A rail operator wants remote agents to meet passengers in its station halls, to answer questions and show the way.
We need a telepresence service robot with a screen: it drives among people while the agent sees, hears and talks through it.

1. Volume: 20 a year.
2. It drives ahead, back and sideways and turns on the spot, on level indoor floors and 1:12 ramps, at 0.5 m/s on free floor.
3. At most 650 mm wide, 900 mm long, 1,800 mm high and 85 kg, for lifts and gates.
4. It carries two monitors that we have already chosen, both upright. Facing ahead: 378 x 640 mm, 6 kg, VESA 100 x 100, picture top at least 1.25 m up. Facing back: 522 x 846 mm, 10 kg, VESA 100 x 200.
5. The agent can look round through at least 300 degrees without turning the robot, from at least 1.4 m up.
6. Six hours of service on one charge.
7. If it touches a leg, in any direction of travel, the force stays within the 260 N of ISO/TS 15066.
8. It stops before stairs and platform edges, whichever way it drives.
9. It has an emergency stop. Without power it holds itself on the ramp, yet staff can push it away with the stop pressed or the battery flat.
10. A push of 150 N at 1.4 m height, from any side, does not overturn it.
11. The public cannot open it. A technician reaches the electrics and takes out the battery without dismantling the upper part.
12. Use is indoors and dry.

Our works has machining, sheet metal, welding, joinery, plastics printing, coating and electronics assembly. Regular suppliers offer castings, mouldings, extrusions, composites, springs, rubber, circuit boards and catalogue parts.

# The design

## What the brief means in newtons

I estimate 65 kg. Adding up the pieces with both monitors comes nearer 75 kg. Drives and brakes are therefore sized at the 85 kg limit.

- Ramp pull: 85 x 9.81 x 0.083 = 69 N, or 69 / 4 x 0.076 = 1.3 N m at each 152 mm wheel.
- Speed: 0.5 m/s needs 380 degrees a second.
- Energy: I budget 170 W, so six hours take 1,020 Wh.

## Sideways travel decides the base

| Choice | Taken | Rejected, and why |
|---|---|---|
| Wheels | four mecanum wheels, track 522, wheelbase 404 | Two driven wheels with castors cannot move sideways. Three omni wheels on a 300 radius have their tipping edge only 150 from the centre; here the nearest is 202. |
| Wheel mounting | rigid blocks under a steel floor | Sprung arms would follow rough floors, but the brief has level ones. |
| Mast | behind the body, at y 200 | A central mast would stand in the 260 x 200 battery, the heaviest thing I can keep low. |
| Monitor mount | closed box behind each panel | The bare back sheet twists too easily; see below. |

The rigid base needs its four wheel seats in one plane, so the floor plate is welded while clamped to a flat table.

## Wheel, bearings, motor

Each wheel has a 24 V, 40 W gearmotor, 60:1. At 65% efficiency it gives 0.043 x 60 x 0.65 = 1.7 N m per ampere: 3 N m rated at 1.8 A, and 5 N m at the driver's 3 A limit. The ramp needs 1.3.

The gearbox must not carry the robot. The 12 mm axle runs in two 6001 bearings in an aluminium block, and a keyed sleeve couples it to the motor. With the centre of gravity estimated 75 behind the middle, the rear wheels carry most. On an uneven spot the rigid base stands on three wheels, and one rear wheel takes half the weight: 38 kg at 75 kg and 40 with the ballast that the push needs, but 43 at the 85 kg limit, where the wheel is rated for 40. Its maker must say what reserve that leaves, or a stronger wheel must go in. At that rating the outer bearing sees 400 x 64 / 18 = 1,420 N. The rollers' side thrust, 66 N at 5 N m, can add 66 x 76 / 18 = 280 N; a 6001 bears about 2,300 N at rest.

## Stopping, holding and being pushed

A spring-applied brake on each motor holds 2.4 N m at the wheel: 4 x 2.4 / 0.076 = 126 N against the ramp's 69. From 0.5 m/s on the level it stops in 0.25 / (2 x 126 / 85) = 0.08 m, and downhill in about 0.19 m.

Holding a sprung key switch turned feeds all four brake coils ahead of the contactor, so the robot rolls with the stop pressed. With a plain button a child could do that on a ramp, and in the row of side buttons, at most 225 above the floor, nobody who pushes upright could hold it. So it takes a key, and sits on the trunk's left side, 700 up. With a flat battery, a latching lever on each brake frees it. Pushed motors generate, so a shunt regulator holds their rail at 33 V.

## Legs and edges

The front bumper slides 20 mm on two pins, against two springs of 4.4 N/mm. Their force rises from 26 to 202 N, which absorbs (26 + 202) / 2 x 0.02 = 2.3 J. At 0.25 m/s the robot carries 75 x 0.0625 / 2 = 2.3 J, or 2.5 with ballast to 80 kg, and an open bumper switch also shorts the motors. I expect about 170 N on a leg on the level; down the ramp another 69 x 0.02 = 1.4 J falls to the motors, so the test must include it. At 0.5 m/s the energy is four times as high, so that speed is allowed only ahead, while scanner and sonars report a metre of free floor. To spare a leg at 0.5 too, the front bumper needs 80 mm of travel, ending at 240 N: (26 + 240) / 2 x 0.08 = 10.6 J, which is what 85 kg carry. Downhill the ramp's pull adds 69 x 0.08 = 5.5 J, which the shorted motors must take; that is to be tested.

A steel rail just under the middle of the bumper's ledge takes the weight of a foot there, so the pins do not.

Eight distance sensors look out and down. The front spots in the wheel tracks lie 359 ahead of the axle, beyond the 0.19 m downhill stop. Four more spots lie outside the tracks for sideways travel.

## Holding up two large monitors

Two 30 x 60 T-slot uprights stand on the floor plate and are braced at z 282.5 to a frame tube. The brief's 150 N push pulls that brace with 150 x 1,286 / 168.5 = 1,145 N, shared by two M6 screws. Short rails at 780 and 1,300 carry both cases through 3 mm gussets.

Someone pushing a side edge of the front panel with 50 N twists its mount by 50 x 189 = 9,450 N mm. The 140 wide strip of 1.5 sheet behind it would see 3 x 9,450 / (140 x 1.5²) = 90 MPa. A 130 x 20 channel welded to that strip closes a box, and the stress falls to about 1.2 MPa.

A bought pan-tilt camera stands on top, with its lens at 1,601 and 350 degrees of pan. The agent hears by a microphone on the front case and talks through speakers; whether that carries in a hall is to be tested.

## Power and leads

A 25.6 V, 40 Ah lithium iron phosphate pack gives 1,024 Wh. It feeds a fuse, an isolator and a fuse block; a safety relay drops the drive contactor. Fuse block, contactor, converters and controller sit on a shelf over the battery, within reach once the hood is open.

Motor leads rise through two 36 mm grommets in the floor. Eight leads climb the 50 mm channel between the uprights; six have couplers, so a display case can be unplugged.

## Twenty a year: no dedicated tools

| Pieces | Material | Process | What it asks of the shape |
|---|---|---|---|
| Floor plate | mild steel S235, 4 | laser, tap | flat outline, threads in the plate |
| Frame | mild steel S235 tube, 20 x 20 x 1.5 | saw, drill, weld | square cuts |
| Covers, shelf, hood, case frames | aluminium 5052-H32, mostly 1.5 | laser, fold; hood also rolled, hood and case frames welded | 2 mm inside bends, pressed-in nuts |
| Bearing blocks | aluminium 6061-T6 | mill | both seats from one side |
| Hubs, motor flanges | aluminium 6061-T6 | turn, drill; hubs also tapped and broached | round forms |
| Axles, couplings | steel C45 | turn, mill or broach | standard keys |
| Bumper face | steel DC01, 2 | laser, fold, roll | tabs on straight parts |
| Chin, brow, cap | PETG | print | 3 mm walls, screw bosses |
| Uprights, rails | aluminium 6063-T6 | saw, drill, tap | standard profile |
| Case skins | acrylic, 2 | laser | flat, with room to grow |

Bought: wheels, gearmotors with brakes, battery, monitors, computer, sensors, camera, converters, relays, hinges and gas spring.

## Building it and getting back in

1. Weld and coat the chassis; fit castors, uprights and drive modules.
2. Fit the nose, bumper, wheels, right side and back.
3. Lay on the deck and wired shelf, then the trunk.
4. Set the display cases on the left gussets' dowels, add the right gussets, plug in the leads and close the column; then fit cap and camera.
5. Slide in the battery, close the left side and hang the hood.

For service, a key opens the side door. Behind it hangs the knob that frees the hood. The battery leaves to the left after one side cover (four screws) and one clamp (two screws).

## Verdict against the brief

| Need | Verdict |
|---|---|
| 1. 20 a year | met; no piece needs its own mould or die |
| 2. Travel, ramp, speed | ahead: speed and pull met by calculation, shake to be tested; back and sideways: missed, held to 0.25 m/s (80 mm of bumper travel do not fit there: can the buyer live with that speed?); ramp's foot: to be tested, as the tail castors, 13 off the floor, need 153 x 0.083 = 12.7, and wear can take the 0.3 between: the new wheel stance must do away with them; turning on the spot: met, each mecanum wheel has its own drive |
| 3. Size and mass | met as drawn: 580 x 802 x 1,636 within 650 x 900 x 1,800; 65 to 75 kg of 85 by estimate, to be weighed; with ballast 80 kg, and the size with the new wheel stance and bumpers has to be worked out |
| 4. Monitors | met: upright on their VESA holes, in cases 393 x 663 and 537 x 869 inside; front picture top at 1,388, above 1,250 |
| 5. Looking round | met: 350 degrees against 300, from 1,601 against 1,400 |
| 6. Six hours | 1,024 / 170 = 6.0 h, without reserve; rated draws already reach 165 W before motors, sound and converter losses, so a larger battery has to be worked out; to be tested |
| 7. Leg contact | front bumper: to be tested at 0.25 m/s, missed at 0.5; front wheels, which stand out 74 beyond it on each side, robot's sides and back: missed, no bumper there; one must run all round, outside the wheels, with the edge sensors aimed past it |
| 8. Edges | to be tested: downhill at 0.5 m/s, 359 - 190 = 169 are left for sensors and brakes to react, or 0.34 s; sideways downhill at 0.25 m/s, with spots 100 outside the tracks, only 100 - 47 = 53, or 0.21 s |
| 9. Stop, hold, push | stop and hold met by calculation, with a stop button on each side, as one on the left alone is out of reach from the right; the force to push it through its gearboxes is to be tested |
| 10. 150 N push | missed |
| 11. Access | met against bare hands and common tools: plain screws would yield to a hex key or a screwdriver, so all button and tapping screws have a centre pin in the socket; the cap screws at wheels and bumper are plain, but open no cover; the technician opens only side door, hood and left side cover |
| 12. Dry, indoors | met; the axle bearings are sealed, the covers are not |

The push is missed on every side, and backward, the worst, is the price of the rear mast. At 75 kg, 736 x 127 / 1,400 = 67 N backward already lifts the front wheels. Two tail castors then land at 5 degrees, and going over them takes about 125 N. Sideways it takes about 135 N and forward 145. At 65 kg all these fall by 13%. Steel ballast, low in the front, must bring it to 80 kg, and the wheels must stand more than 150 x 1,400 / 785 = 268 from the centre of gravity each way; the rear drives then take the tail castors' place. How wheels and bumper fit into 650 x 900 has to be worked out: beside each wheel only 325 - 268 - 29 = 28 is left, and the bumper's travel alone takes 20.

Two more risks remain. I estimate that the mast sways at about 15 Hz, and at full speed the rollers beat at 15 x 1.05 = 16 Hz. The motor bridges may overheat if held at 3 A. The two frequencies nearly coincide, so a higher brace for the mast has to be worked out, and heat sinks for the bridges. Both need measuring on the first robot.

The model that follows does not have the ballast, the new wheel stance, the new bumpers, the newly aimed edge sensors, the larger battery, the higher brace and the heat sinks yet. I will not release it until they are in.

design.py (build123d, millimetres) builds the pieces and their assembly, and ends with product, the parts list, where each made piece names the folder of its shop programs. Its other words: bodies: what moves as one, the first standing still; joins: how the copies of a body hold; joints: a tree, each at 0 in the pose drawn; after: joints that move first; holds_by: the pair that keeps a setting, or hand, or load; stops: copies that meet at the end of a range; loops: pins that close a linkage; followers: pushed along until they touch; rolls: how it runs on the floor; springs: their two ends; cables: drawn only; order: each copy with the way it comes from, and how far; show: about six seconds of the product at work; along: threaded on before the wire is fixed; yearly: how many are made in a year; spec: the ratings, loads, sizes and flows of such a product; drives: what moves each axis; tools: tool points with their payload. Part 1 of 5:

FILE: design.py
"""ROPI telepresence service robot: mecanum base, hooded body, two portrait displays and a pan-tilt camera.

z is up, the robot looks along -y, its left side is +x. The origin lies on the floor, midway between the wheels.
"""
import functools
import math

from build123d import *


UP, DOWN, LEFT, RIGHT, REAR, FRONT = (0, 0, 1), (0, 0, -1), (1, 0, 0), (-1, 0, 0), (0, 1, 0), (0, -1, 0)
SIDES = (1, -1)
CUT = Mode.SUBTRACT
CLEAR = {3: 3.4, 4: 4.5, 5: 5.5, 6: 6.6, 8: 9}  # clearance holes, ISO 273 medium
PITCH = {2.5: 0.45, 3: 0.5, 4: 0.7, 5: 0.8, 6: 1, 8: 1.25}
CLINCH_HOLE = {3: 4.2, 4: 5.4}
SHEET, BEND_R = 1.5, 2  # covers and cases
BEND = SHEET + BEND_R  # outside radius
SEAM = 0.5
PRINT_WALL = 3
PANEL_PLAY = 0.3  # of a fitting's barrel in its hole: 22.3 for an M22 operator, IEC 60947-5-1

# Wheels: bought, on a made hub with a made cap
WHEEL_D, AXLE_Y, WHEEL_X = 152, 202, 261
AXLE_Z = WHEEL_D / 2
ROLLERS, ROLLER_D, ROLLER_ANGLE = 15, 18, 45
ROLLER_R = (WHEEL_D - ROLLER_D) / 2
PIN_D, PIN_L, PIN_NECK, PIN_HEAD = 6, 43, 4, (7, 4)
CORE_D, CORE_BORE, CORE_L, TREAD_L = 10, 6.2, PIN_L - 0.6, 40
PLATE_GAP, PLATE_T, PLATE_R, TAB_W, TAB_ROOT, FINGER_W, FINGER_ROOT = 42, 2, 57, 10, 14, 9, 16
HUB_D, HUB_FLANGE, HUB_BARREL, HUB_SEAT, HUB_BORE, HUB_PCD, HUB_SCREWS = 54, 8, 25, 32, 18, 41, 6
HUB_L = HUB_FLANGE + PLATE_GAP + 2 * PLATE_T - SEAM
HUB_X = WHEEL_X - PLATE_GAP / 2 - PLATE_T - HUB_FLANGE
DRUM_D, DRUM_WALL = 50, 2
HUB_CAP_D, HUB_CAP_T, COUNTERBORE, COUNTERBORE_L = 58, 6, 8, 4.2

# Drives
BLOCK_X, BLOCK_L, BLOCK_W, BLOCK_BELOW, BLOCK_LIP, LIP_BORE = 162, 60, 56, 28, 3, 24
BLOCK_BOLTS, BLOCK_TAP = [(z, y) for z in (10, 51) for y in (-10, 10)], 14
BEARING_BORE, BEARING_D, BEARING_W, BEARING_GAP = 12, 28, 8, 10  # 6001-2RS
OUTER_BEARING_X = BLOCK_X + BLOCK_L - BLOCK_LIP - BEARING_W
INNER_BEARING_X = OUTER_BEARING_X - BEARING_GAP - BEARING_W
FLANGE_D, FLANGE_T, FLANGE_PCD, FLANGE_TAP = 66, 8, 56, 12
CLIP_PLAY, SPIGOT_PLAY = 0.2, 0.3  # beside the inner bearing's two rings
SPIGOT_L = INNER_BEARING_X - BLOCK_X - SPIGOT_PLAY
MOTOR_X = BLOCK_X - FLANGE_T
MOTOR_D, GEARBOX_L, MOTOR_L, MOTOR_PCD, MOTOR_PILOT, SHAFT_D, SHAFT_L = 45, 50, 62, 38, 26, 10, 18
BRAKE_D, BRAKE_L, ENCODER_L, MOTOR_SOCKET, MOTOR_SOCKET_TOP, MOTOR_SOCKET_Y = 40, 16, 12, 8, 14, 6
BRAKE_X = MOTOR_X - GEARBOX_L - MOTOR_L
LEVER_L, LEVER_W, LEVER_T, LEVER_RING, LEVER_THROW = 70, 10, 4, 46, 30  # each brake's hand release
AXLE_X, STUB_L, COLLAR_D, AXLE_TAP = 172.5, 16, 16, 14
AXLE_L = HUB_X + HUB_SEAT - SEAM - AXLE_X
AXLE_WASHER = (5.3, 15, 2)  # DIN 7349; it spans the hub's bore, clear of the axle's end
CLIP_GROOVE, CLIP_T = 9, 1.1  # DIN 6799
STUB_KEY, HUB_KEY = (3, 14, 1.8, 8), (4, 20, 2.5, 72.5)  # DIN 6885 A: width, length, depth of seat, middle from the axle's inner end
COUPLING_X, COUPLING_D, COUPLING_L = 157, 18, 31
RUN_FIT, PRESS_FIT = 0.03, 0.01

# Base
HALF, BASE_FRONT, BASE_REAR, CORNER = 205, -267, 345, 35
FLOOR_Z, FLOOR_T, DECK_Z = 110, 4, 300
FLOOR_TOP = FLOOR_Z + FLOOR_T
EAR_X, EAR_W = 226, 66
TUBE, TUBE_WALL, TUBE_R = 20, 1.5, 3  # frame
COVER_GAP = 2  # round the side covers, for the welded frame's scatter, its beads and two coats
WELD_NUT, WELD_NUT_H, WELD_NUT_PILOT = 10, 6, 6  # round, M4; the side covers slide into the gap that they keep over the rails
RAIL_TOP = DECK_Z - SHEET - WELD_NUT_H
RAIL_Z, RAIL_X = RAIL_TOP - TUBE / 2, HALF - SHEET - COVER_GAP - TUBE / 2
RAIL_PAD, RAIL_PAD_Y, RAIL_PAD_Z = (30, 8), (-185, 20, 230), 279  # rubber between the rails and the covers; one is the door's stop
RAIL_FRONT, RAIL_REAR = BASE_FRONT + SHEET + WELD_NUT_H, BASE_REAR - CORNER - SHEET
FRONT_POST_Y, POST_Y = RAIL_FRONT + TUBE / 2, {1: (-140, AXLE_Y), -1: (-100, AXLE_Y)}  # the battery slides out between the left ones
POST_L = RAIL_TOP - TUBE - FLOOR_TOP
CROSS_L, FLOOR_TUBE_L = 2 * RAIL_X - TUBE, 340
LIP, SIDE_NOTCH = 24, (32, 6)  # flanges of the covers; notches round the posts and the drives' screws
SIDE_SCREW_Y, SHELF_SCREW_Y, TRUNK_SCREW_Y, DECK_SCREW_Y = (-165, -50, 120, 270), (-230, -158, -116), (-55, 32), (112, 232, 296)
BACK_SCREW_X, BACK_DECK_X, BACK_SCREW_Y, BACK_LIP_X = 145, 60, BASE_REAR - 13, 160
BULKHEAD_SCREW_Z = (150, 258)
FAN_X, FAN_Z, FAN, FAN_T, FAN_HOLES, VENT_W, VENT_PITCH = 46, 215, 80, 25, 71.5, 4, 8
DOOR_Y, DOOR_W, DOOR_Z, DOOR_H, LOCK_Y, LOCK_Z, DOOR_HINGE_Z = -128, 115, 156, 128, -212, 246, 206
LOCK_L, LOCK_FLATS, LOCK_SQUARE, CAM_T = SHEET + COVER_GAP + TUBE + 1, 16, 7, 2  # the cam passes behind the rail
TOUCH_Y, TOUCH_Z, TOUCH_FACE, TOUCH_BODY, TOUCH_GLASS, TOUCH_HOLES = 19, 204, (212, 148, 6), (176, 112, 28), (157, 90), (196, 132)
BUTTON_Y, BUTTON_Z = 155, [225 - 35 * k for k in range(3)]
SIDE_SONAR_Y, SIDE_SONAR_Z = 277, 146
INLET_Y, INLET_Z, INLET_FACE, INLET_BODY, INLET_HOLES = 245, 165, (28, 56), (22, 28, 26), 44
# Eight step sensors look out and down. Four spots lie in the wheels' tracks, 350 or more ahead of and behind the axles; four lie 100 or more outside the tracks
STEP_TILT = 50
BROW_STEPS, BROW_STEP_Z = [((120, -286), 10, STEP_TILT), ((70, -300), 54, 52)], 252  # place, turn from sideways to ahead, and tilt from plumb
STEP_SEAT, STEP_SEAT_T, STEP_WAY = 32, 4, (42, 23)
STEP_KNEE_Z, STEP_BRACKET_W, STEP_LEG, STEP_ALONG, STEP_SCREWS, STEP_WINDOW = 236, 30, 37, 22, (13, 27), (14, 26)  # the brackets inside the back
BACK_STEP_X = 122
BACK_STEP_LEAN = math.degrees(math.atan2(WHEEL_X - BACK_STEP_X, STEP_KNEE_Z))  # swings the beam out to the track
# Two castors under the tail catch a tip backward. They clear the foot of a 1:12 ramp, and going over them takes 125 N at the screen's top, nearly as much as sideways
CASTOR_X, CASTOR_Y, CASTOR_D, CASTOR_W, CASTOR_LIFT, CASTOR_PLATE, CASTOR_HOLES, CASTOR_EAR = 100, 355, 75, 24, 13, (60, 44, 2.5), (46, 30), (68, 52)
GROMMET, SMALL_GROMMET = 36, 16  # panel holes

# Battery and electrics
BATTERY, BATTERY_Y, BATTERY_GRIP = (260, 200, 150), -22, (100, 70, 40, 14)  # the grip: its pocket's width, height and depth, and its bar
BATTERY_LEDGE, BATTERY_RUNNER, FLOOR_WINDOW_R = 8, 16, 10  # the battery closes two windows in the floor plate; it rests on their rim and on the runner between them
CLAMP_W, CLAMP_T, CLAMP_SCREW_X, FOAM, FOAM_SQUEEZED = 80, 2, 146, (70, 14, 5), 3.5
PANEL_X, PANEL_Y, PANEL_W, PANEL_H, PANEL_T, ISOLATOR_Z, MAIN_FUSE_Z = -140, -198, 80, 118, 3, 210, 168
BOARD_T, STANDOFF_L = 1.6, 10
DRIVER, DRIVER_AT = (84, 64), [(105, -195), (105, 150)]
CONTROLLER, CONTROLLER_AT = (150, 110), (90, -175)
BOARD_INSET = 5
DRIVER_PLUGS = {"supply": (4, 23), "left motor": (-33, 11), "right motor": (-33, -11), "left encoder": (-14, -26), "right encoder": (10, -26), "control": (35, 0), "release": (-27, -26)}
CONTROLLER_PLUGS = {"front driver": (44, 46), "rear driver": (10, 46), "front sonars": (-18, 46), "rear sonars": (-36, 46), "buttons": (-55, 46),
                    "front steps": (58, 30), "rear steps": (45, 30), "left bumper": (33, 30), "right bumper": (23, 30), "stop": (8, 30), "charger": (-7, 30), "coil": (-17.5, 30), "pilot lamps": (-30, 30), "fans": (-46, 30),
                    "supply": (-56, -44), "left lamp": (30, -46), "right lamp": (-30, -46), "usb": (30, -4)}
FUSE_BLOCK, FUSE_BLOCK_AT = (110, 50, 30), (-80, -60)
CONTACTOR, CONTACTOR_AT = (40, 40, 45), (70, -65)
PRECHARGE, PRECHARGE_AT = (16, 30, 15), (12, -62)
SHUNT, SHUNT_AT = (60, 44, 22), (-60, -220)
CONVERTER, CONVERTER_AT = (44, 60, 22), {19: (-40, -135), 12: (-95, -135), 5: (-150, -135)}
EAR = 7  # from a unit's case to its screw
SHELF_HOLES = [(0, 15), (150, -10), (-150, -10)]
COMPUTER, COMPUTER_Z, VESA = (150, 130, 50), 470, 100
ROUTER, ROUTER_AT, ROUTER_HOLES = (110, 80, 28), (-55, 650), 80
USB_HUB, USB_HUB_AT, SAFETY_RELAY, SAFETY_RELAY_AT, BOX_HOLES = (40, 130, 24), (-130, 470), (40, 100, 60), (95, 665), 80
SOCKET, SOCKET_DEEP = {"video": (15, 6), "usb": (13, 6), "network": (14, 12), "terminals": (14, 10), "power": (8, 8), "round": (4, 4)}, 6  # HDMI, USB-A, RJ45, plug-in terminals, DC plug, audio jack or SMA

# Nose
NOSE_ANGLE, NOSE_R = 52, 254
NOSE_APEX = BASE_FRONT - HALF * math.tan(math.radians(NOSE_ANGLE))
NOSE_Y = NOSE_APEX + NOSE_R / math.cos(math.radians(NOSE_ANGLE))  # centre of the nose's arc
CHIN_TOP, CHIN_FRONT, CHIN_KINK, CHIN_CHEEK = 170, -386, (130, -358), (176, -319)
CHIN_BOSSES = [(s * x, y) for x, y in ((75, -277), (40, -350)) for s in SIDES]
CHIN_SONAR_Z, CHEEK_SONAR, CHEEK_ANGLE, PAD_D, PAD_T = 136, (156, -340), 40, 32, 7
FASCIA_TOP, FASCIA_GAP, FASCIA_DEEP = 154, 8, 4  # a sunk seam runs over the sonars' fascia, into a bay at each end; the fascia is printed in one with the chin
BAY_AT, BAY_ANGLE, BAY_W, BAY_H, BAY_DEEP = (183, -310), 54, 26, 45, 6
BROW_Z, BROW_TIP_Z, BROW_TIP_X, BROW_TIP_Y = 236, 222, 180, -294
BROW_BOSS_X, BROW_BOSS_Z = (40, 165), 250
BOSS_D, BOSS_PILOT = 11, 2.8
LAMP, LAMP_ANGLE, LAMP_Z, LAMP_PROUD, LAMP_HOLES = (80, 27, 20), 35, 270, 4, 56
SLIT_X, SLIT_L, SLIT_H, SLIT_Z = 41, 68, 15, 273
SOUNDBAR, SOUNDBAR_Y, SOUNDBAR_HOLES = (150, 28, 48), -338, 70
SCANNER_Y, SCANNER_LEGS, SCANNER_Z, TURRET_D, TURRET_H = -306, [(s * x, y) for x, y in ((28, 28), (20, -42)) for s in SIDES], 186, 70, 22
ON_BED = 45  # chin and brow lie across the printer's bed from corner to corner

# Bumper
BUMPER_END, BUMPER_CORNER, BUMPER_ANGLE, BUMPER_CORNER_R, BUMPER_R = (213, -282), (145, -380), 18, 55, 400
BUMPER_Z, BUMPER_TOP, BUMPER_PLATE_T, BUMPER_BACK, BUMPER_TRAVEL = 62, 105, 3, -331, 20
BUMPER_TAB, BUMPER_TAB_W, BUMPER_SCREWS, BUMPER_SCREW_IN = (52, 90), 34, (61, 81), 26
BUMPER_FACE_T, STRIP_T, STRIP_H = 2, 3, 10
BUMPER_BEND = BUMPER_FACE_T + BEND_R
LUG_X, LUG_Z, WING_BACK = 125, 76, -306
GUIDE_X, GUIDE_Y, GUIDE, GUIDE_Z, GUIDE_D, GUIDE_SLOT, GUIDE_BOLTS = 104, -286, (40, 36, 31), 90, 8, (12, 8.2), ((-13, 8), (13, 28))
SKID_SCREWS, SKID_SPACER, SKID_SLOT = [(70 * k, -351) for k in (-1, 0, 1)], (6.2, 10, 5.5), (18, BUMPER_TRAVEL + 12)  # the rail under the ledge hangs on these
SKID_HALF, SKID_REAR, SKID_END, SKID_FRONT, SKID_T = 112, -340, -364, -380, 4
SKID_Z = FLOOR_Z - SKID_SPACER[2] - SKID_T
# 4.4 N/mm each, 26 to 202 N together. With the shorted motors they stop the robot from 0.25 m/s in 17 mm, at 170 N on a leg; ISO/TS 15066 allows 260
BUMPER_SPRING = dict(wire=2.2, outer=22, active_coils=6, free_length=48, fitted_length=GUIDE_Y - BUMPER_BACK)
SWITCH_X, SWITCH_Y, SWITCH, SWITCH_Z, SWITCH_HOLES = 45, -308, (16, 36, 18), 98, 24

# Body
TOP_Z, TRUNK_REAR, HOOD_SEAM, TOP_LIP = 742, 55, -77, 88
SLOPE_Y, SLOPE = -213, 36
HINGE_X = 140
HOOD_HINGE, DOOR_HINGE = (44, 24, 4, 4.5, 14, 24, 4), (58, 19, 2, 3.5, 11, 40, 3)  # length, leaf, thickness, knuckle radius, holes out, holes apart, screw
HOOD_OPEN, DOOR_OPEN, HOOD_LIP = 100, 100, 20
STAY_L, STAY_CRANK, STAY_EYE, STAY_BUSH, STAY_PAD, STAY_PAD_T, STAY_BRACKET_T = 445, (-18, -80), (16, 8.2, 5), (6.2, 8, 5.5), 50, 4, 3  # gas spring
CLIP_Y, CLIP_DROP = (-175, -15), 7  # of the depth camera's lead
BEAM_HALF, BEAM_REAR, BEAM_STUD, GUTTER = 198, -50, (188, -63), (20, 28, 10)  # the gutter: width, depth and front lip
LATCH_AT, LATCH_D, LATCH_PIN, LATCH_STROKE, LATCH_L = (-145, -205), 12, 6, 9, 22  # the hood's index plunger
KEEPER_Z, KEEPER_T, KEEPER_Y, KEEPER_END, KEEPER_HOLE = 321, 3, (-240, -175), 15, (11, 8)
TRUNK_BACK_SCREW_X, TRUNK_BACK_SCREW_Z = 192, (340, 510, 690)
VISOR_T, VISOR_CROWN = 2, [(156, 124), (125, 81), (90, 46), (45, 19), (0, 10)]  # x and distance down the slope
WINDOW_S, WINDOW_PLATE, WINDOW_HOLES, WINDOW, WINDOW_DROP = 119, (52, 58), (42, 48), (36, 16), 8
PILOT_Z, STOP_Z, GUARD_T, RESET_Z = [701 - 36 * k for k in range(3)], 582, 2, 534
RIGHT_STOP_Z, KEY_AT = 530, (-40, 700)  # the key frees the brakes; whoever pushes the robot can hold it while upright
SOCKET_Y, SOCKET_Z, JACK_Y, JACK_Z = -30, (360, 322), 10, (368, 340, 316)
ANTENNA_Y, ANTENNA_Z, ANTENNA_OUT, ANTENNA_L = (30, -25), 673, 35, 165
METER_Y, METER_Z, METER_FACE, METER_BODY = 5, (630, 588), (57, 27), (52, 23, 20)
SPEAKER_Y, SPEAKER_Z, GRILLE_R, SPEAKER_HOLES = 3, 440, 21, 46
AMPLIFIER_Y, AMPLIFIER_Z, AMPLIFIER_HOLES = -48, 353, 24
LOOP_AT = (160, 370)  # where the lead from the top jack enters the trunk's back

MAST_Y, PROFILE, UPRIGHT_X, MAST_TOP = 200, 30, 40, 1387
SLOT_W, SLOT_LIP, SLOT_ROOM, SLOT_DEPTH, PROFILE_CORE, CORE_TAP = 8, 2.2, 16.5, 9, 6.8, 20  # 30 series, slot 8
PROFILE_WALL, SLOT_FLOOR, PROFILE_WEB = 1.5, 9.5, 1.8  # the light kind: 0.9 kg/m in 30 x 30, 1.6 in 30 x 60
MAST_RAIL_L, MAST_RAIL_Z, MAST_RAIL_Y, CASE_BOLT_X = 2 * UPRIGHT_X + PROFILE, (780, 1300), 1.5 * PROFILE, 40
MAST_CROSS_Y = MAST_Y + PROFILE + TUBE / 2
GUSSET, GUSSET_T, GUSSET_BOLT, GUSSET_COVER = (110, 70), 3, (15, 22), (45, 24)
DOWEL_D, DOWEL_L, DOWEL_PRESS, DOWEL_PLAY, LEDGE_Y, LEDGE_PLAY = 5, 16, 0.03, 0.1, 36, 0.2
COUPLER, COUPLER_Z, COUPLER_PITCH = (18, 44, 14), 430, 20
BUNDLE_D, BUNDLE_OUT, BUNDLE_Z = 14, 11, (600, 1000, 1250)
COLUMN_HALF, COLUMN_DEEP, COLUMN_FOOT_Z = MAST_RAIL_L / 2 + GUSSET_T + SHEET, 113, 314
CAP_Y, CAP_SIDE, CAP_EAVES, CAP_TOP, CAP_NECK, CAP_SCREW_X, CAP_PLATE_T = 222, 110, 1458, 1500, 50, 85, 3
CAP_Z = MAST_TOP + CAP_PLATE_T
WEBCAM_Z, MIC_X = 1439, 45

# Display cases: width, height, depth from the mast, height of the middle, the frame's flange, rows of screws, further screws along the back's ends, display's width and height, VESA spacing along z
SKIN, BEZEL_LIP, FRAME_BORDER, FRAME_END, SKIN_SCREW, SKIN_PILOT, SPINE, FRAME_CORNER = 2, 19, 11, 14, 12, 2.3, 70, 12
CASES = {
    "Screen": dict(w=400, h=670, deep=76, z=1077, lip=40, rows=3, between=(), panel=(378, 640), picture=(346, 622), vesa=100, way=FRONT),
    "Rear": dict(w=544, h=876, deep=90, z=950, lip=45, rows=5, between=(168,), panel=(522, 846), picture=(461, 819), vesa=200, way=REAR),
}
SKIN_INNER, SKIN_HOLE = MAST_RAIL_L / 2 + 1, 4  # the holes let the acrylic grow with warmth
RIB, RIB_T, RIB_BAR, WINDOW_BORDER = (40, 25), 3, 56, 20  # a channel across the frame at each row of bolts, and the bar of sheet under it
STILE, STILE_ACCESS, STILE_WAY = (130, 20), 10, 44  # a channel from rib to rib carries the display; holes for its screws' heads and its leads
VESA_Z = SHEET + STILE[1]
EDGE_PAD, EDGE_PAD_IN, EDGE_PAD_SQUEEZE = 25, 20, 4.5  # foam blocks in the ribs, behind the display's edges

# Top camera
CAMERA_Z, BALL_R, BALL_W, CAMERA_BASE_R, CAMERA_WAIST_Z, CAMERA_HOLES = 1601, 35, 44, 47, 1522, 50
CHEEK_SEAM_D, CAMERA_MIC_Z, LENS_D, LENS_RING_D, LIGHT_SENSOR_Z = 44, 1542, 15, 20, 18


# ---------------------------------------------------------------- features that the pieces share
def sin(a):
    return math.sin(math.radians(a))


def cos(a):
    return math.cos(math.radians(a))


def tan(a):
    return math.tan(math.radians(a))


def at(point, way=UP, across=None):
    """A place whose z points along way."""
    return Plane(point, x_dir=across, z_dir=way).location


def ring(pcd, count, start=0, z=0):
    return [(pcd / 2 * cos(start + 360 * k / count), pcd / 2 * sin(start + 360 * k / count), z) for k in range(count)]


def corners(w, h, z=0):
    return [(a * w / 2, b * h / 2, z) for a in SIDES for b in SIDES]


def block(x0, x1, y0, y1, z0, z1, mode=Mode.ADD):
    with Locations(((x0 + x1) / 2, (y0 + y1) / 2, (z0 + z1) / 2)):
        Box(abs(x1 - x0), abs(y1 - y0), abs(z1 - z0), mode=mode)


def rods(points, way, d, length, mode=Mode.ADD):
    with Locations(*[at(p, way) for p in points]):
        Cylinder(d / 2, length, align=(Align.CENTER, Align.CENTER, Align.MIN), mode=mode)


def holes(points, way, d, depth):
    rods(points, way, d, depth, CUT)


def tapped(points, way, d, depth):
    """Blind threads, with the tap drill's hole going on for three pitches."""
    holes(points, way, d, depth)
    holes(points, way, round(d - PITCH[d], 1), depth + 3 * PITCH[d])


def outline(plane, points, radius=0):
    with BuildSketch(plane) as sketch:
        with BuildLine():
            Polyline(*points, close=True)
        make_face()
        if radius:
            fillet(sketch.vertices(), radius)
    return sketch.sketch


def pad(plane, w, h, radius, centres=((0, 0),)):
    with BuildSketch(plane) as sketch:
        with Locations(*centres):
            if 2 * radius >= min(w, h):
                SlotOverall(max(w, h), min(w, h), rotation=90 * (h > w))
            else:
                RectangleRounded(w, h, radius)
    return sketch.sketch


def hexagon(z, side):
    with BuildSketch(Plane.XY.offset(z)) as sketch:
        RegularPolygon(side, 6)
    return sketch.sketch


def turned(profile, mode=Mode.ADD):
    """Revolves (radius, z) corners about z."""
    revolve(outline(Plane.XZ, profile), Axis.Z, mode=mode)


def bent_line(points, radii, shift=0):
    """Lines and arcs through corners that have these radii, moved by shift to the left."""
    points = [Vector(p) for p in points]
    ways = [(b - a).normalized() for a, b in zip(points, points[1:])]
    left = [Vector(-w.Y, w.X) for w in ways]
    edges, last = [], points[0] + left[0] * shift
    for k, (corner, radius) in enumerate(zip(points[1:], radii)):
        turn = math.atan2(ways[k].cross(ways[k + 1]).Z, ways[k].dot(ways[k + 1]))
        hand, reach = math.copysign(1, turn), radius * math.tan(abs(turn) / 2)
        start, end = corner - ways[k] * reach, corner + ways[k + 1] * reach
        centre = start + left[k] * hand * radius
        crown = centre + (corner - centre).normalized() * (radius - hand * shift)
        edges += [Edge.make_line(last, start + left[k] * shift), Edge.make_three_point_arc(start + left[k] * shift, crown, end + left[k + 1] * shift)]
        last = end + left[k + 1] * shift
    return edges + [Edge.make_line(last, points[-1] + left[-1] * shift)]


def strip(plane, points, t=SHEET, radii=None, shift=0):
    """The section of a bent sheet: one face runs through the corners, and the metal lies to its left."""
    turns = [(Vector(b) - Vector(a)).cross(Vector(c) - Vector(b)).Z for a, b, c in zip(points, points[1:], points[2:])]
    radii = radii or [max(t, BEND_R) + t * (turn > 0) for turn in turns]
    one, other = bent_line(points, radii, shift), bent_line(points, radii, shift + t)
    ends = [Edge.make_line(one[0] @ 0, other[0] @ 0), Edge.make_line(one[-1] @ 1, other[-1] @ 1)]
    return plane * Face(Wire(one + other + ends))


def flange(start, end, out, way, leg, t=SHEET, angle=90):
    """Folds a flange from the edge start-end of a sheet's outer face: the sheet would run on along out, and turns toward way. leg counts from the outer corner."""
    start, along = Vector(start), Vector(end) - Vector(start)
    plane = Plane(start, x_dir=out, z_dir=Vector(out).cross(Vector(way)))
    radius = max(t, BEND_R) + t
    reach = radius * tan(angle / 2)
    extrude(strip(plane, [(-t, 0), (reach, 0), (reach + leg * cos(angle), leg * sin(angle))], t), along.length, dir=along.normalized())


def closed(edges, z):
    """The face that a chord closes across the open ends of these edges."""
    return Pos(0, 0, z) * Face(Wire([*edges, Edge.make_line(edges[-1] @ 1, edges[0] @ 0)]))


def facing(point, way):
    """An upright plane through point that looks along way: x runs level, y up."""
    return Plane(point, x_dir=Vector(UP).cross(Vector(way)), z_dir=way)


def across_x(x):
    return Plane.YZ.offset(x)


def across_y(y):
    return Plane.XZ.offset(-y)


def mirrored(piece, plane=Plane.YZ):
    with BuildPart() as part:
        add(piece)
        mirror(about=plane, mode=Mode.REPLACE)
    return part.part


# ---------------------------------------------------------------- wheels: z is the axle, pointing outward
ROLLER_TURNS = [180 + 360 / ROLLERS * k for k in range(ROLLERS)]


def roller_place(turn, hand):
    return Rot(0, 0, turn) * at((ROLLER_R, 0, 0), (0, hand * cos(ROLLER_ANGLE), sin(ROLLER_ANGLE)), LEFT)


@functools.cache
def make_wheel_plate_left():
    """A disc with a finger for each roller; each finger's tab is bent square to the roller's pin."""
    knee = (PIN_L / 2 - PLATE_GAP / 2 * sin(ROLLER_ANGLE)) / cos(ROLLER_ANGLE) - BEND_R * tan(ROLLER_ANGLE / 2)
    outer = ROLLER_R + TAB_W / 2
    inner = outer - TAB_ROOT
    pin = Pos(0, 0, -PLATE_GAP / 2) * roller_place(0, 1) * Pos(0, 0, PIN_L / 2)
    leg = (pin.position - Vector(ROLLER_R, knee + BEND_R * tan(ROLLER_ANGLE / 2), 0)).length + PLATE_T * tan(ROLLER_ANGLE / 2)
    with BuildPart() as finger:
        root = PLATE_R - PLATE_T * 2
        extrude(outline(Plane.XY, [(root, knee - FINGER_ROOT), (PLATE_R, knee - FINGER_ROOT), (ROLLER_R, knee - FINGER_W), (outer, knee - FINGER_W), (outer, knee), (root, knee)]), PLATE_T, dir=UP)
        flange((inner, knee, PLATE_T), (outer, knee, PLATE_T), REAR, DOWN, leg, PLATE_T, ROLLER_ANGLE)
        extrude(outline(Plane(pin), [(inner - ROLLER_R, 2 - leg), (-TAB_W / 2, 0), (inner - ROLLER_R, 0)]), PLATE_T, both=True, mode=CUT)
        with Locations(pin):
            Cylinder(TAB_W / 2, PLATE_T, align=(Align.CENTER, Align.CENTER, Align.MIN))
            Cylinder(CLEAR[4] / 2, 3 * PLATE_T, mode=CUT)
    with BuildPart() as part:
        rods([(0, 0, 0)], UP, 2 * PLATE_R, PLATE_T)
        with PolarLocations(0, ROLLERS, start_angle=ROLLER_TURNS[0]):
            add(finger.part)
        holes([(0, 0, 0)], UP, HUB_BARREL + 0.2, PLATE_T)
        holes(ring(HUB_PCD, HUB_SCREWS), UP, CLEAR[4], PLATE_T)
    return part.part


def make_wheel_plate_right():
    return mirrored(make_wheel_plate_left(), Plane.XZ)


def make_roller_pin():
    """With the screw at each of its ends."""
    end, (head_d, head_h) = PIN_L / 2, PIN_HEAD
    top = end + PLATE_T + head_h
    half = [(PIN_D / 2, end), (PIN_NECK / 2, end), (PIN_NECK / 2, end + PLATE_T), (head_d / 2, end + PLATE_T), (head_d / 2, top - 0.4), (head_d / 2 - 0.4, top), (0, top)]
    with BuildPart() as part:
        turned([(r, -z) for r, z in half[::-1]] + half)
        for s in SIDES:
            hex_prism(3, s * top, -s * head_h / 2, CUT)
    return part.part


def make_roller_tread():
    """A barrel whose outline fills the wheel's circle."""
    end = WHEEL_D / 2 - math.hypot(ROLLER_R, TREAD_L / 2 * cos(ROLLER_ANGLE))
    with BuildPart() as part:
        with BuildSketch(Plane.XZ):
            with BuildLine():
                ThreePointArc((end, -TREAD_L / 2), (ROLLER_D / 2, 0), (end, TREAD_L / 2))
                Polyline((end, TREAD_L / 2), (CORE_D / 2, TREAD_L / 2), (CORE_D / 2, -TREAD_L / 2), (end, -TREAD_L / 2))
            make_face()
        revolve(axis=Axis.Z)
        Cylinder(CORE_D / 2, CORE_L)
        Cylinder(CORE_BORE / 2, CORE_L, mode=CUT)
    return part.part


def keyway_top(d, key):
    return d / 2 - key[2] + key[0] + 0.2


def make_hub():
    bore, lead = BEARING_BORE / 2, 0.5
    with BuildPart() as part:
        turned([(bore + lead, 0), (HUB_D / 2, 0), (HUB_D / 2, HUB_FLANGE), (HUB_BARREL / 2, HUB_FLANGE), (HUB_BARREL / 2, HUB_L - lead), (HUB_BARREL / 2 - lead, HUB_L),
                (HUB_BORE / 2, HUB_L), (HUB_BORE / 2, HUB_SEAT), (bore, HUB_SEAT), (bore, lead)])
        block(0, keyway_top(BEARING_BORE, HUB_KEY), -HUB_KEY[0] / 2, HUB_KEY[0] / 2, 0, HUB_SEAT, CUT)
        holes(ring(HUB_PCD, HUB_SCREWS), UP, 4, HUB_FLANGE)
    return part.part


def make_wheel_drum():
    with BuildPart() as part:
        Cylinder(DRUM_D / 2, PLATE_GAP)
        Cylinder(DRUM_D / 2 - DRUM_WALL, PLATE_GAP, mode=CUT)
    return part.part


def make_hub_cap():
    with BuildPart() as part:
        turned([(HUB_BORE / 2, 0), (HUB_CAP_D / 2, 0), (HUB_CAP_D / 2, HUB_CAP_T - 1), (HUB_CAP_D / 2 - 1, HUB_CAP_T), (HUB_BORE / 2, HUB_CAP_T)])
        holes(ring(HUB_PCD, HUB_SCREWS), UP, CLEAR[4], HUB_CAP_T)
        holes(ring(HUB_PCD, HUB_SCREWS, z=HUB_CAP_T), DOWN, COUNTERBORE, COUNTERBORE_L)
    return part.part


# ---------------------------------------------------------------- drives: z is the axle, x is up
CLIP_Z = INNER_BEARING_X - CLIP_PLAY - AXLE_X  # the groove's outer wall
COLLAR_Z = (OUTER_BEARING_X + BEARING_W - AXLE_X, HUB_X - AXLE_X)


def key_plane(d, key):
    return Plane((d / 2 - key[2], 0, key[3]), x_dir=UP, z_dir=LEFT)


def make_axle():
    stub, seat, end, lead = (SHAFT_D - RUN_FIT) / 2, (BEARING_BORE + PRESS_FIT) / 2, (BEARING_BORE - RUN_FIT) / 2, 0.5
    groove = CLIP_Z - CLIP_T - 0.05
    with BuildPart() as part:
        turned([(0, 0), (stub - lead, 0), (stub, lead), (stub, STUB_L), (seat - lead, STUB_L), (seat, STUB_L + lead), (seat, groove), (CLIP_GROOVE / 2, groove), (CLIP_GROOVE / 2, CLIP_Z), (seat, CLIP_Z),
                (seat, COLLAR_Z[0]), (COLLAR_D / 2, COLLAR_Z[0]), (COLLAR_D / 2, COLLAR_Z[1]), (end, COLLAR_Z[1]), (end, AXLE_L - lead), (end - lead, AXLE_L), (0, AXLE_L)])
        for d, key in ((SHAFT_D, STUB_KEY), (BEARING_BORE, HUB_KEY)):
            extrude(pad(key_plane(d, key), key[1], key[0], key[0]), d, mode=CUT)
        tapped([(0, 0, AXLE_L)], DOWN, 5, AXLE_TAP)
    return part.part


def make_bearing_spacer():
    with BuildPart() as part:
        rods([(0, 0, 0)], UP, COLLAR_D, BEARING_GAP)
        holes([(0, 0, 0)], UP, BEARING_BORE + 0.2, BEARING_GAP)
    return part.part


def make_coupling():
    bore, lead = SHAFT_D / 2, 0.5
    with BuildPart() as part:
        turned([(bore + lead, 0), (COUPLING_D / 2, 0), (COUPLING_D / 2, COUPLING_L), (bore + lead, COUPLING_L), (bore, COUPLING_L - lead), (bore, lead)])
        block(0, keyway_top(SHAFT_D, STUB_KEY), -STUB_KEY[0] / 2, STUB_KEY[0] / 2, 0, COUPLING_L, CUT)
    return part.part


def make_bearing_block():
    top, lead = FLOOR_Z - AXLE_Z, 0.5
    with BuildPart() as part:
        block(-BLOCK_BELOW, top, -BLOCK_W / 2, BLOCK_W / 2, 0, BLOCK_L)
        turned([(0, 0), (BEARING_D / 2 + lead, 0), (BEARING_D / 2, lead), (BEARING_D / 2, BLOCK_L - BLOCK_LIP), (LIP_BORE / 2, BLOCK_L - BLOCK_LIP), (LIP_BORE / 2, BLOCK_L), (0, BLOCK_L)], CUT)
        tapped(ring(FLANGE_PCD, 4, 45), UP, 4, FLANGE_TAP)
        tapped([(top, y, z) for z, y in BLOCK_BOLTS], RIGHT, 5, BLOCK_TAP)
    return part.part


def make_motor_flange():
    """Centres the gearmotor on the block's bore; its spigot keeps the inner bearing in."""
    spigot, end, lead = (BEARING_D - RUN_FIT) / 2, FLANGE_T + SPIGOT_L, 0.5
    with BuildPart() as part:
        turned([(MOTOR_PILOT / 2, 0), (FLANGE_D / 2, 0), (FLANGE_D / 2, FLANGE_T), (spigot, FLANGE_T), (spigot, end - lead), (spigot - lead, end), (LIP_BORE / 2, end), (LIP_BORE / 2, 3), (MOTOR_PILOT / 2, 3)])
        holes(ring(FLANGE_PCD, 4, 45) + ring(MOTOR_PCD, 4), UP, CLEAR[4], FLANGE_T)
        holes(ring(MOTOR_PCD, 4, z=FLANGE_T), DOWN, COUNTERBORE, COUNTERBORE_L)
    return part.part


def make_gearmotor():
    with BuildPart() as part:
        turned([(0, 2), (MOTOR_PILOT / 2 - RUN_FIT, 2), (MOTOR_PILOT / 2 - RUN_FIT, 0), (MOTOR_D / 2, 0), (MOTOR_D / 2, -GEARBOX_L), (MOTOR_D / 2 - 1.5, -GEARBOX_L), (MOTOR_D / 2 - 1.5, -GEARBOX_L - MOTOR_L), (0, -GEARBOX_L - MOTOR_L)])
        holes([(0, 0, 2)], DOWN, 12.05, 14)
        holes(ring(MOTOR_PCD, 4), DOWN, 4, 8)
    return part.part


def make_gearmotor_shaft():
    shoulder = COUPLING_X - MOTOR_X - SEAM
    with BuildPart() as part:
        turned([(0, -12), (6, -12), (6, shoulder), ((SHAFT_D - RUN_FIT) / 2, shoulder), ((SHAFT_D - RUN_FIT) / 2, SHAFT_L), (0, SHAFT_L)])
        extrude(pad(key_plane(SHAFT_D, (*STUB_KEY[:3], (shoulder + SHAFT_L) / 2)), STUB_KEY[1], STUB_KEY[0], STUB_KEY[0]), STUB_KEY[0])
    return part.part


def make_motor_brake():
    """On the motor's rear shaft; its spring applies it whenever its coil has no current."""
    with BuildPart() as part:
        rods([(0, 0, 0)], DOWN, BRAKE_D, BRAKE_L)
        chamfer(part.edges().filter_by(GeomType.CIRCLE), 1)
    return part.part


def make_brake_lever():
    """The brake's hand release: a cam ring on its can, whose arm points to the rear and latches at both ends of its throw."""
    with BuildPart() as part:
        Cylinder(LEVER_RING / 2, LEVER_T)
        extrude(pad(Plane.XY, LEVER_L, LEVER_W, LEVER_W, [(LEVER_L / 2, 0)]), LEVER_T / 2, both=True)
        Cylinder((BRAKE_D + RUN_FIT) / 2, LEVER_T, mode=CUT)
    return part.part


def make_encoder():
    """The end cap, with one socket for motor and brake and one for the encoder."""
    with BuildPart() as part:
        rods([(0, 0, 0)], DOWN, BRAKE_D, ENCODER_L)
        for y in (-MOTOR_SOCKET_Y, MOTOR_SOCKET_Y):
            block(0, MOTOR_SOCKET_TOP, y - MOTOR_SOCKET / 2, y + MOTOR_SOCKET / 2, -ENCODER_L, -ENCODER_L - MOTOR_SOCKET)
    return part.part


def make_key(key):
    with BuildPart() as part:
        extrude(pad(Plane.XY, key[1], key[0], key[0]), key[0])
    return part.part


# ---------------------------------------------------------------- chassis and base covers, about the robot's own origin
WHEELS = {"front left": (1, -1), "front right": (-1, -1), "rear left": (1, 1), "rear right": (-1, 1)}
BLOCK_SCREWS = [(sx * (BLOCK_X + z), sy * AXLE_Y + y) for sx, sy in WHEELS.values() for z, y in BLOCK_BOLTS]
SIDE_SCREWS = [(s * RAIL_X, y) for s in SIDES for y in SIDE_SCREW_Y]
BACK_SCREWS = [(s * BACK_SCREW_X, BACK_SCREW_Y) for s in SIDES]
MAST_CORES = [(s * UPRIGHT_X, MAST_Y + t * PROFILE / 2) for s in SIDES for t in SIDES]
GUIDE_SCREWS = [(s * GUIDE_X + x, GUIDE_Y + y) for s in SIDES for x, y in GUIDE_BOLTS]
SWITCH_SCREWS = [(s * SWITCH_X + t * SWITCH_HOLES / 2, SWITCH_Y + 6) for s in SIDES for t in SIDES]
PANEL_SCREWS = [(PANEL_X + 14, PANEL_Y + s * (PANEL_W / 2 - 12)) for s in SIDES]
FLOOR_TUBE_Y = (*[BATTERY_Y + s * ((BATTERY[1] + TUBE) / 2 + FOAM_SQUEEZED) for s in SIDES], MAST_CROSS_Y + 2)
CLAMP_SCREWS = [(s * CLAMP_SCREW_X, BATTERY_Y + t * (CLAMP_W / 2 - 15)) for s in SIDES for t in SIDES]
CASTORS = [(s * CASTOR_X, CASTOR_Y) for s in SIDES]
CASTOR_SCREWS = [(a + x, b + y) for a, b in CASTORS for x, y, _ in corners(*CASTOR_HOLES)]


def board_holes(size, centre=(0, 0)):
    return [(centre[0] + x, centre[1] + y) for x, y, _ in corners(size[0] - 2 * BOARD_INSET, size[1] - 2 * BOARD_INSET)]


DRIVER_POSTS = [p for centre in DRIVER_AT for p in board_holes(DRIVER, centre)]


def level(points, z):
    return [(x, y, z) for x, y in points]


def chin_plan(z, inset=0):
    """Two cheeks and a flatter front."""
    end, cheek, kink = (HALF - inset * 1.1, BASE_FRONT), (CHIN_CHEEK[0] - inset * 0.8, CHIN_CHEEK[1] + inset * 0.6), (CHIN_KINK[0] - inset * 0.5, CHIN_KINK[1] + inset * 0.9)
    other = lambda p: (-p[0], p[1])
    return closed([Edge.make_three_point_arc(other(end), other(cheek), other(kink)), Edge.make_three_point_arc(other(kink), (0, CHIN_FRONT + inset), kink), Edge.make_three_point_arc(kink, cheek, end)], z)


def base_plan(z, front):
    side = [(HALF, front), (HALF, BASE_REAR - CORNER), (HALF - CORNER, BASE_REAR)]
    return outline(Plane.XY.offset(z), side + [(-x, y) for x, y in side[::-1]])


def make_floor_plate():
    long, wide = BATTERY[0] - 2 * BATTERY_LEDGE, (BATTERY[1] - BATTERY_RUNNER) / 2 - BATTERY_LEDGE
    with BuildPart() as part:
        extrude(base_plan(FLOOR_Z, BASE_FRONT), FLOOR_T, dir=UP)
        extrude(chin_plan(FLOOR_Z), FLOOR_T, dir=UP)
        extrude(pad(Plane.XY.offset(FLOOR_Z), 2 * EAR_X, EAR_W, 4, [(0, -AXLE_Y), (0, AXLE_Y)]), FLOOR_T)
        extrude(pad(Plane.XY.offset(FLOOR_Z), *CASTOR_EAR, 4, CASTORS), FLOOR_T)
        extrude(pad(Plane.XY.offset(FLOOR_Z), long, wide, FLOOR_WINDOW_R, [(0, BATTERY_Y + s * (BATTERY_RUNNER + wide) / 2) for s in SIDES]), FLOOR_T, mode=CUT)
        for points, d in ((BLOCK_SCREWS, CLEAR[5]), (SIDE_SCREWS + BACK_SCREWS, CLEAR[4]), (CHIN_BOSSES, 4), (MAST_CORES, CLEAR[8]), (DRIVER_POSTS, CLINCH_HOLE[3]), (CASTOR_SCREWS, 5),
                          ([(0, -AXLE_Y), (0, AXLE_Y)], GROMMET), (GUIDE_SCREWS + PANEL_SCREWS + CLAMP_SCREWS, 4), (SWITCH_SCREWS, 3), (SKID_SCREWS, 6)):
            holes(level(points, FLOOR_Z), UP, d, FLOOR_T)
    return part.part


def tube(length):
    """Square tube along z, about its middle."""
    extrude(pad(Plane.XY, TUBE, TUBE, TUBE_R), length / 2, both=True)
    extrude(pad(Plane.XY, TUBE - 2 * TUBE_WALL, TUBE - 2 * TUBE_WALL, TUBE_R - TUBE_WALL), length / 2, both=True, mode=CUT)


RAIL_MIDDLE = (RAIL_FRONT + RAIL_REAR) / 2
RAIL_SCREW_Y = SHELF_SCREW_Y + TRUNK_SCREW_Y + DECK_SCREW_Y
RAIL_HOLES = [(TUBE / 2, 0, y - RAIL_MIDDLE) for y in RAIL_SCREW_Y]
POST_HOLES = [(TUBE / 2, 0, z - FLOOR_TOP - POST_L / 2) for z in BULKHEAD_SCREW_Z]
CROSS_HOLES, CROSS_ACCESS = [(TUBE / 2, 0, s * UPRIGHT_X) for s in SIDES], 11  # the screws' heads pass the rear wall and clamp the front one


def make_top_rail():
    with BuildPart() as part:
        tube(RAIL_REAR - RAIL_FRONT)
        holes(RAIL_HOLES, RIGHT, WELD_NUT_PILOT, 2 * TUBE_WALL)
    return part.part


def make_post():
    with BuildPart() as part:
        tube(POST_L)
    return part.part


def make_front_post():
    with BuildPart() as part:
        tube(POST_L)
        holes(POST_HOLES, RIGHT, WELD_NUT_PILOT, 2 * TUBE_WALL)
    return part.part


def make_cross_tube():
    with BuildPart() as part:
        tube(CROSS_L)
        holes(CROSS_HOLES, RIGHT, CLEAR[6], TUBE)
        holes(CROSS_HOLES, RIGHT, CROSS_ACCESS, 2 * TUBE_WALL)
    return part.part


def make_floor_tube():
    with BuildPart() as part:
        tube(FLOOR_TUBE_L)
    return part.part


def wall(s, points, out=0):
    """(y, z) points on the outer face of side s."""
    return [(s * (HALF + out), y, z) for y, z in points]


def hinge_holes(hinge, leaf):
    return [(s * hinge[5] / 2, leaf * hinge[4], -hinge[3]) for s in SIDES]


DOOR_AXIS = at((-HALF - DOOR_HINGE[3], DOOR_Y, DOOR_HINGE_Z), RIGHT, UP)
DOOR_SCREWS = {leaf: [tuple((DOOR_AXIS * Pos(p)).position)[1:] for p in hinge_holes(DOOR_HINGE, leaf)] for leaf in SIDES}
TOUCH_SCREWS = [(TOUCH_Y + y, TOUCH_Z + z) for y, z, _ in corners(*TOUCH_HOLES)]
INLET_SCREWS = [(INLET_Y, INLET_Z + s * INLET_HOLES / 2) for s in SIDES]


def base_side(s):
    """A side before its fittings, drawn as the left one. With its four screws out it is drawn outward, lifted over the wheels and taken off."""
    top, (wide, tall) = DECK_Z - SHEET - COVER_GAP, SIDE_NOTCH
    with BuildPart() as part:
        extrude(strip(across_y(BASE_FRONT), [(HALF - LIP, FLOOR_TOP), (HALF, FLOOR_TOP), (HALF, top), (HALF - TUBE, top)]), BASE_REAR - CORNER - 1 - BASE_FRONT, dir=REAR)
        for y in (BASE_FRONT + wide / 2, -AXLE_Y, *POST_Y[s]):
            block(HALF - LIP, HALF, y - wide / 2, y + wide / 2, FLOOR_TOP, FLOOR_TOP + tall, CUT)
        holes([(RAIL_X, y, FLOOR_TOP) for y in SIDE_SCREW_Y], UP, CLINCH_HOLE[4], SHEET)
        extrude(pad(Plane.XY.offset(top), TUBE + WELD_NUT + 2 * COVER_GAP, WELD_NUT + 5, 3, [(RAIL_X - TUBE / 2, y) for y in RAIL_SCREW_Y]), -SHEET, mode=CUT)
        holes(wall(1, [(SIDE_SONAR_Y, SIDE_SONAR_Z)]), RIGHT, 18 + PANEL_PLAY, SHEET)
    return part.part


def make_base_side_left():
    with BuildPart() as part:
        add(base_side(1))
        extrude(pad(across_x(HALF), INLET_BODY[0] + 1, INLET_BODY[1] + 1, 1, [(INLET_Y, INLET_Z)]), -SHEET, mode=CUT)
        holes(wall(1, INLET_SCREWS), RIGHT, CLINCH_HOLE[3], SHEET)
    return part.part


def make_base_side_right():
    with BuildPart() as part:
        add(mirrored(base_side(-1)))
        extrude(pad(across_x(-HALF), DOOR_W + 1, DOOR_H + 2, 4, [(DOOR_Y - DOOR_W / 2, DOOR_Z + DOOR_H / 2)]), SHEET, mode=CUT)
        extrude(pad(across_x(-HALF), TOUCH_BODY[0] + 2, TOUCH_BODY[1] + 2, 1, [(TOUCH_Y, TOUCH_Z)]), SHEET, mode=CUT)
        holes(wall(-1, TOUCH_SCREWS + DOOR_SCREWS[1]), LEFT, CLINCH_HOLE[3], SHEET)
        holes(wall(-1, [(BUTTON_Y, z) for z in BUTTON_Z]), LEFT, 19 + PANEL_PLAY, SHEET)
    return part.part


def make_door():
    with BuildPart() as part:
        extrude(pad(across_x(-HALF), DOOR_W - 1, DOOR_H, 3, [(DOOR_Y - DOOR_W / 2, DOOR_Z + DOOR_H / 2)]), SHEET)
        holes(wall(-1, DOOR_SCREWS[-1]), LEFT, CLINCH_HOLE[3], SHEET)
        with BuildSketch(facing((-HALF, LOCK_Y, LOCK_Z), LEFT)):  # the cam lock's 19 x 16 hole
            Circle((19 + PANEL_PLAY) / 2)
            Rectangle(LOCK_FLATS + PANEL_PLAY, 2 * LOCK_FLATS, mode=Mode.INTERSECT)
        extrude(amount=SHEET, mode=CUT)
    return part.part


FAN_SCREWS = [(s * FAN_X + x, BASE_REAR, FAN_Z + z) for s in SIDES for x, z, _ in corners(FAN_HOLES, FAN_HOLES)]
BACK_DECK_SCREWS = [(s * BACK_DECK_X, BACK_SCREW_Y) for s in SIDES]
KNEES = [facing((s * (HALF - CORNER / 2), BASE_REAR - CORNER / 2, STEP_KNEE_Z), (s, 1, 0)).location * Pos(0, 0, -SHEET) for s in SIDES]  # inside the rear corners
KNEES += [facing((s * BACK_STEP_X, BASE_REAR, STEP_KNEE_Z), REAR).location * Pos(0, 0, -SHEET) * Rot(0, 0, -s * BACK_STEP_LEAN) for s in SIDES]  # and beside the fans
STEP_SEAT_AT = Rot(90 - STEP_TILT, 0, 0) * Pos(0, -STEP_ALONG)  # on the bracket's slanted leg
STEP_WINDOW_DROP = STEP_ALONG / sin(STEP_TILT) + SHEET / 2 / tan(STEP_TILT)

def make_step_bracket():
    """About its knee; z points out through the cover, y up."""
    tip = (-STEP_LEG * sin(STEP_TILT), -STEP_LEG * cos(STEP_TILT))
    with BuildPart() as part:
        extrude(strip(across_x(0), [(STEP_LEG, 0), (0, 0), tip]), STEP_BRACKET_W / 2, both=True)
        holes([(0, y, 0) for y in STEP_SCREWS], DOWN, CLINCH_HOLE[4], SHEET)
        with Locations(STEP_SEAT_AT):
            Cylinder((18 + PANEL_PLAY) / 2, 3 * SHEET, mode=CUT)
    return part.part


def make_base_back():
    top, low, high = DECK_Z - SHEET, FLOOR_TOP + BEND, DECK_Z - SHEET - BEND
    wing = [(HALF - SEAM, BASE_REAR - CORNER + SEAM), (HALF - CORNER, BASE_REAR)]
    with BuildPart() as part:
        extrude(strip(Plane.XY.offset(low), wing + [(-x, y) for x, y in wing[::-1]]), high - low, dir=UP)
        flange((-BACK_LIP_X, BASE_REAR, high), (BACK_LIP_X, BASE_REAR, high), UP, FRONT, LIP)
        flange((-BACK_LIP_X, BASE_REAR, low), (BACK_LIP_X, BASE_REAR, low), DOWN, FRONT, LIP)
        holes(level(BACK_SCREWS, FLOOR_TOP) + level(BACK_DECK_SCREWS, top - SHEET), UP, CLINCH_HOLE[4], SHEET)
        holes(FAN_SCREWS, FRONT, CLEAR[4], SHEET)
        holes([(0, BASE_REAR, SIDE_SONAR_Z)], FRONT, 18 + PANEL_PLAY, SHEET)
        for knee in KNEES:
            extrude(pad(Plane(knee), *STEP_WINDOW, STEP_WINDOW[0], [(0, -STEP_WINDOW_DROP)]), SHEET, mode=CUT)
            with Locations(*[knee * Pos(0, y) for y in STEP_SCREWS]):
                Cylinder(CLEAR[4] / 2, 3 * SHEET, mode=CUT)
        for rise in range(-4 * VENT_PITCH, 4 * VENT_PITCH + 1, VENT_PITCH):
            extrude(pad(across_y(BASE_REAR), 2 * round(math.sqrt((FAN / 2 - 3) ** 2 - rise ** 2)), VENT_W, VENT_W, [(s * FAN_X, FAN_Z + rise) for s in SIDES]), SHEET, mode=CUT)
    return part.part


BULKHEAD_SCREWS = [(s * RAIL_X, BASE_FRONT, z) for s in SIDES for z in BULKHEAD_SCREW_Z]
BROW_SCREWS = [(s * x, BASE_FRONT, BROW_BOSS_Z) for s in SIDES for x in BROW_BOSS_X]
CHIN_WAY_Z = FLOOR_TOP + 28


def make_bulkhead():
    """The black back wall of the scanner's slot."""
    with BuildPart() as part:
        extrude(pad(across_y(BASE_FRONT + SHEET), 2 * (HALF - SHEET - SEAM), RAIL_TOP - FLOOR_TOP, 2, [(0, (RAIL_TOP + FLOOR_TOP) / 2)]), SHEET)
        holes(BULKHEAD_SCREWS, REAR, CLEAR[4], SHEET)
        holes(BROW_SCREWS, REAR, 4, SHEET)
        holes([(0, BASE_FRONT, CHIN_WAY_Z)], REAR, GROMMET, SHEET)
    return part.part


DECK_SCREWS = [(s * RAIL_X, y) for s in SIDES for y in DECK_SCREW_Y]
COLUMN_SCREWS = [(MAST_Y + s * GUSSET_COVER[0], COLUMN_FOOT_Z) for s in SIDES]


def make_deck():
    """The rear deck; two lips stand up from the column's opening and take its covers."""
    low, lip, deep = DECK_Z - SHEET, COLUMN_HALF - SHEET, COLUMN_DEEP / 2 - BEND - 1
    with BuildPart() as part:
        extrude(base_plan(low, TRUNK_REAR + SEAM), SHEET, dir=UP)
        block(-lip - BEND_R, lip + BEND_R, MAST_Y - deep - SHEET, MAST_Y + deep + SHEET, low, DECK_Z, CUT)
        for s in SIDES:
            for t in SIDES:
                block(s * lip, s * (lip + BEND), MAST_Y + t * deep, MAST_Y + t * (deep + SHEET), low, DECK_Z, CUT)
            flange((s * (lip + BEND_R), MAST_Y - deep, low), (s * (lip + BEND_R), MAST_Y + deep, low), (-s, 0, 0), UP, LIP)
            holes([(s * lip, y, z) for y, z in COLUMN_SCREWS], (-s, 0, 0), CLINCH_HOLE[3], SHEET)
        holes(level(DECK_SCREWS + BACK_DECK_SCREWS, low), UP, CLEAR[4], SHEET)
    return part.part


def ear_holes(size, centre=(0, 0)):
    """A unit's two screws, beyond the ends of its longer side."""
    along_x = size[0] >= size[1]
    return [(centre[0] + s * (size[0] / 2 + EAR) * along_x, centre[1] + s * (size[1] / 2 + EAR) * (not along_x)) for s in SIDES]


UNIT_SCREWS = (ear_holes(FUSE_BLOCK, FUSE_BLOCK_AT) + ear_holes(CONTACTOR, CONTACTOR_AT) + ear_holes(PRECHARGE, PRECHARGE_AT)
               + [p for centre in CONVERTER_AT.values() for p in ear_holes(CONVERTER, centre)] + ear_holes(SHUNT, SHUNT_AT))
SHELF_SCREWS = [(s * RAIL_X, y) for s in SIDES for y in SHELF_SCREW_Y]
TRUNK_SCREWS = [(s * RAIL_X, y) for s in SIDES for y in TRUNK_SCREW_Y]
SHELF_LIP_X, SHELF_LIP = 170, 16


def make_shelf():
    low, front, rear = DECK_Z - SHEET, BASE_FRONT + BEND + SEAM, TRUNK_REAR - 3 * BEND
    with BuildPart() as part:
        block(-HALF, HALF, front, rear, low, DECK_Z)
        for s in SIDES:
            block(s * (SHELF_LIP_X + SHEET), s * HALF, BASE_FRONT + SEAM, TRUNK_REAR, low, DECK_Z)
        flange((-SHELF_LIP_X, front, low), (SHELF_LIP_X, front, low), FRONT, UP, SHELF_LIP)
        flange((-SHELF_LIP_X, rear, low), (SHELF_LIP_X, rear, low), REAR, UP, SHELF_LIP)
        for points, d in ((SHELF_SCREWS + TRUNK_SCREWS, CLEAR[4]), (UNIT_SCREWS, CLINCH_HOLE[4]), (board_holes(CONTROLLER, CONTROLLER_AT), CLINCH_HOLE[3]), (SHELF_HOLES, GROMMET), ([LATCH_AT], LATCH_D + PANEL_PLAY)):
            holes(level(points, low), UP, d, SHEET)
        extrude(pad(Plane.XY.offset(low), 60, VENT_W, VENT_W, [(s * 75, VENT_PITCH * k) for s in SIDES for k in range(-2, 4)]), SHEET, mode=CUT)  # air goes down to the fans
    return part.part


CLAMP_TOP, CLAMP_X = BATTERY[2] + FOAM_SQUEEZED, BATTERY[0] / 2 + SEAM


def make_battery_clamp():
    """About the middle of the battery's underside; its lip presses a foam pad on the battery."""
    with BuildPart() as part:
        extrude(strip(Plane.XZ, [(CLAMP_X - LIP, CLAMP_TOP), (CLAMP_X, CLAMP_TOP), (CLAMP_X, 0), (CLAMP_X + LIP, 0)], CLAMP_T), CLAMP_W / 2, both=True)
        holes([(x, y - BATTERY_Y, 0) for x, y in CLAMP_SCREWS[:2]], UP, CLEAR[4], CLAMP_T)
    return part.part


def make_switch_panel():
    """Stands behind the door, with the isolator and the main fuse."""
    with BuildPart() as part:
        extrude(strip(across_y(PANEL_Y), [(PANEL_X, FLOOR_TOP + PANEL_H), (PANEL_X, FLOOR_TOP), (PANEL_X + LIP, FLOOR_TOP)], PANEL_T), PANEL_W / 2, both=True)
        holes(level(PANEL_SCREWS, FLOOR_TOP), UP, CLEAR[4], PANEL_T)
        holes([(PANEL_X, PANEL_Y, z) for z in (ISOLATOR_Z, MAIN_FUSE_Z)], LEFT, 22 + PANEL_PLAY, PANEL_T)
    return part.part


def bare_board(size):
    with BuildPart() as part:
        extrude(pad(Plane.XY, *size, 3), BOARD_T)
        holes(level(board_holes(size), 0), UP, 3.2, BOARD_T)
    return part.part


def make_driver_board():
    return bare_board(DRIVER)


def make_controller_board():
    return bare_board(CONTROLLER)


# ---------------------------------------------------------------- nose and bumper
NOSE_LINE = [(-HALF, BASE_FRONT), (0, NOSE_APEX), (HALF, BASE_FRONT)]
CHIN_SONARS = [at((0, CHIN_FRONT - SEAM, CHIN_SONAR_Z), FRONT)] + [at((s * CHEEK_SONAR[0], CHEEK_SONAR[1], CHIN_SONAR_Z), (s * sin(CHEEK_ANGLE), -cos(CHEEK_ANGLE), 0)) for s in SIDES]
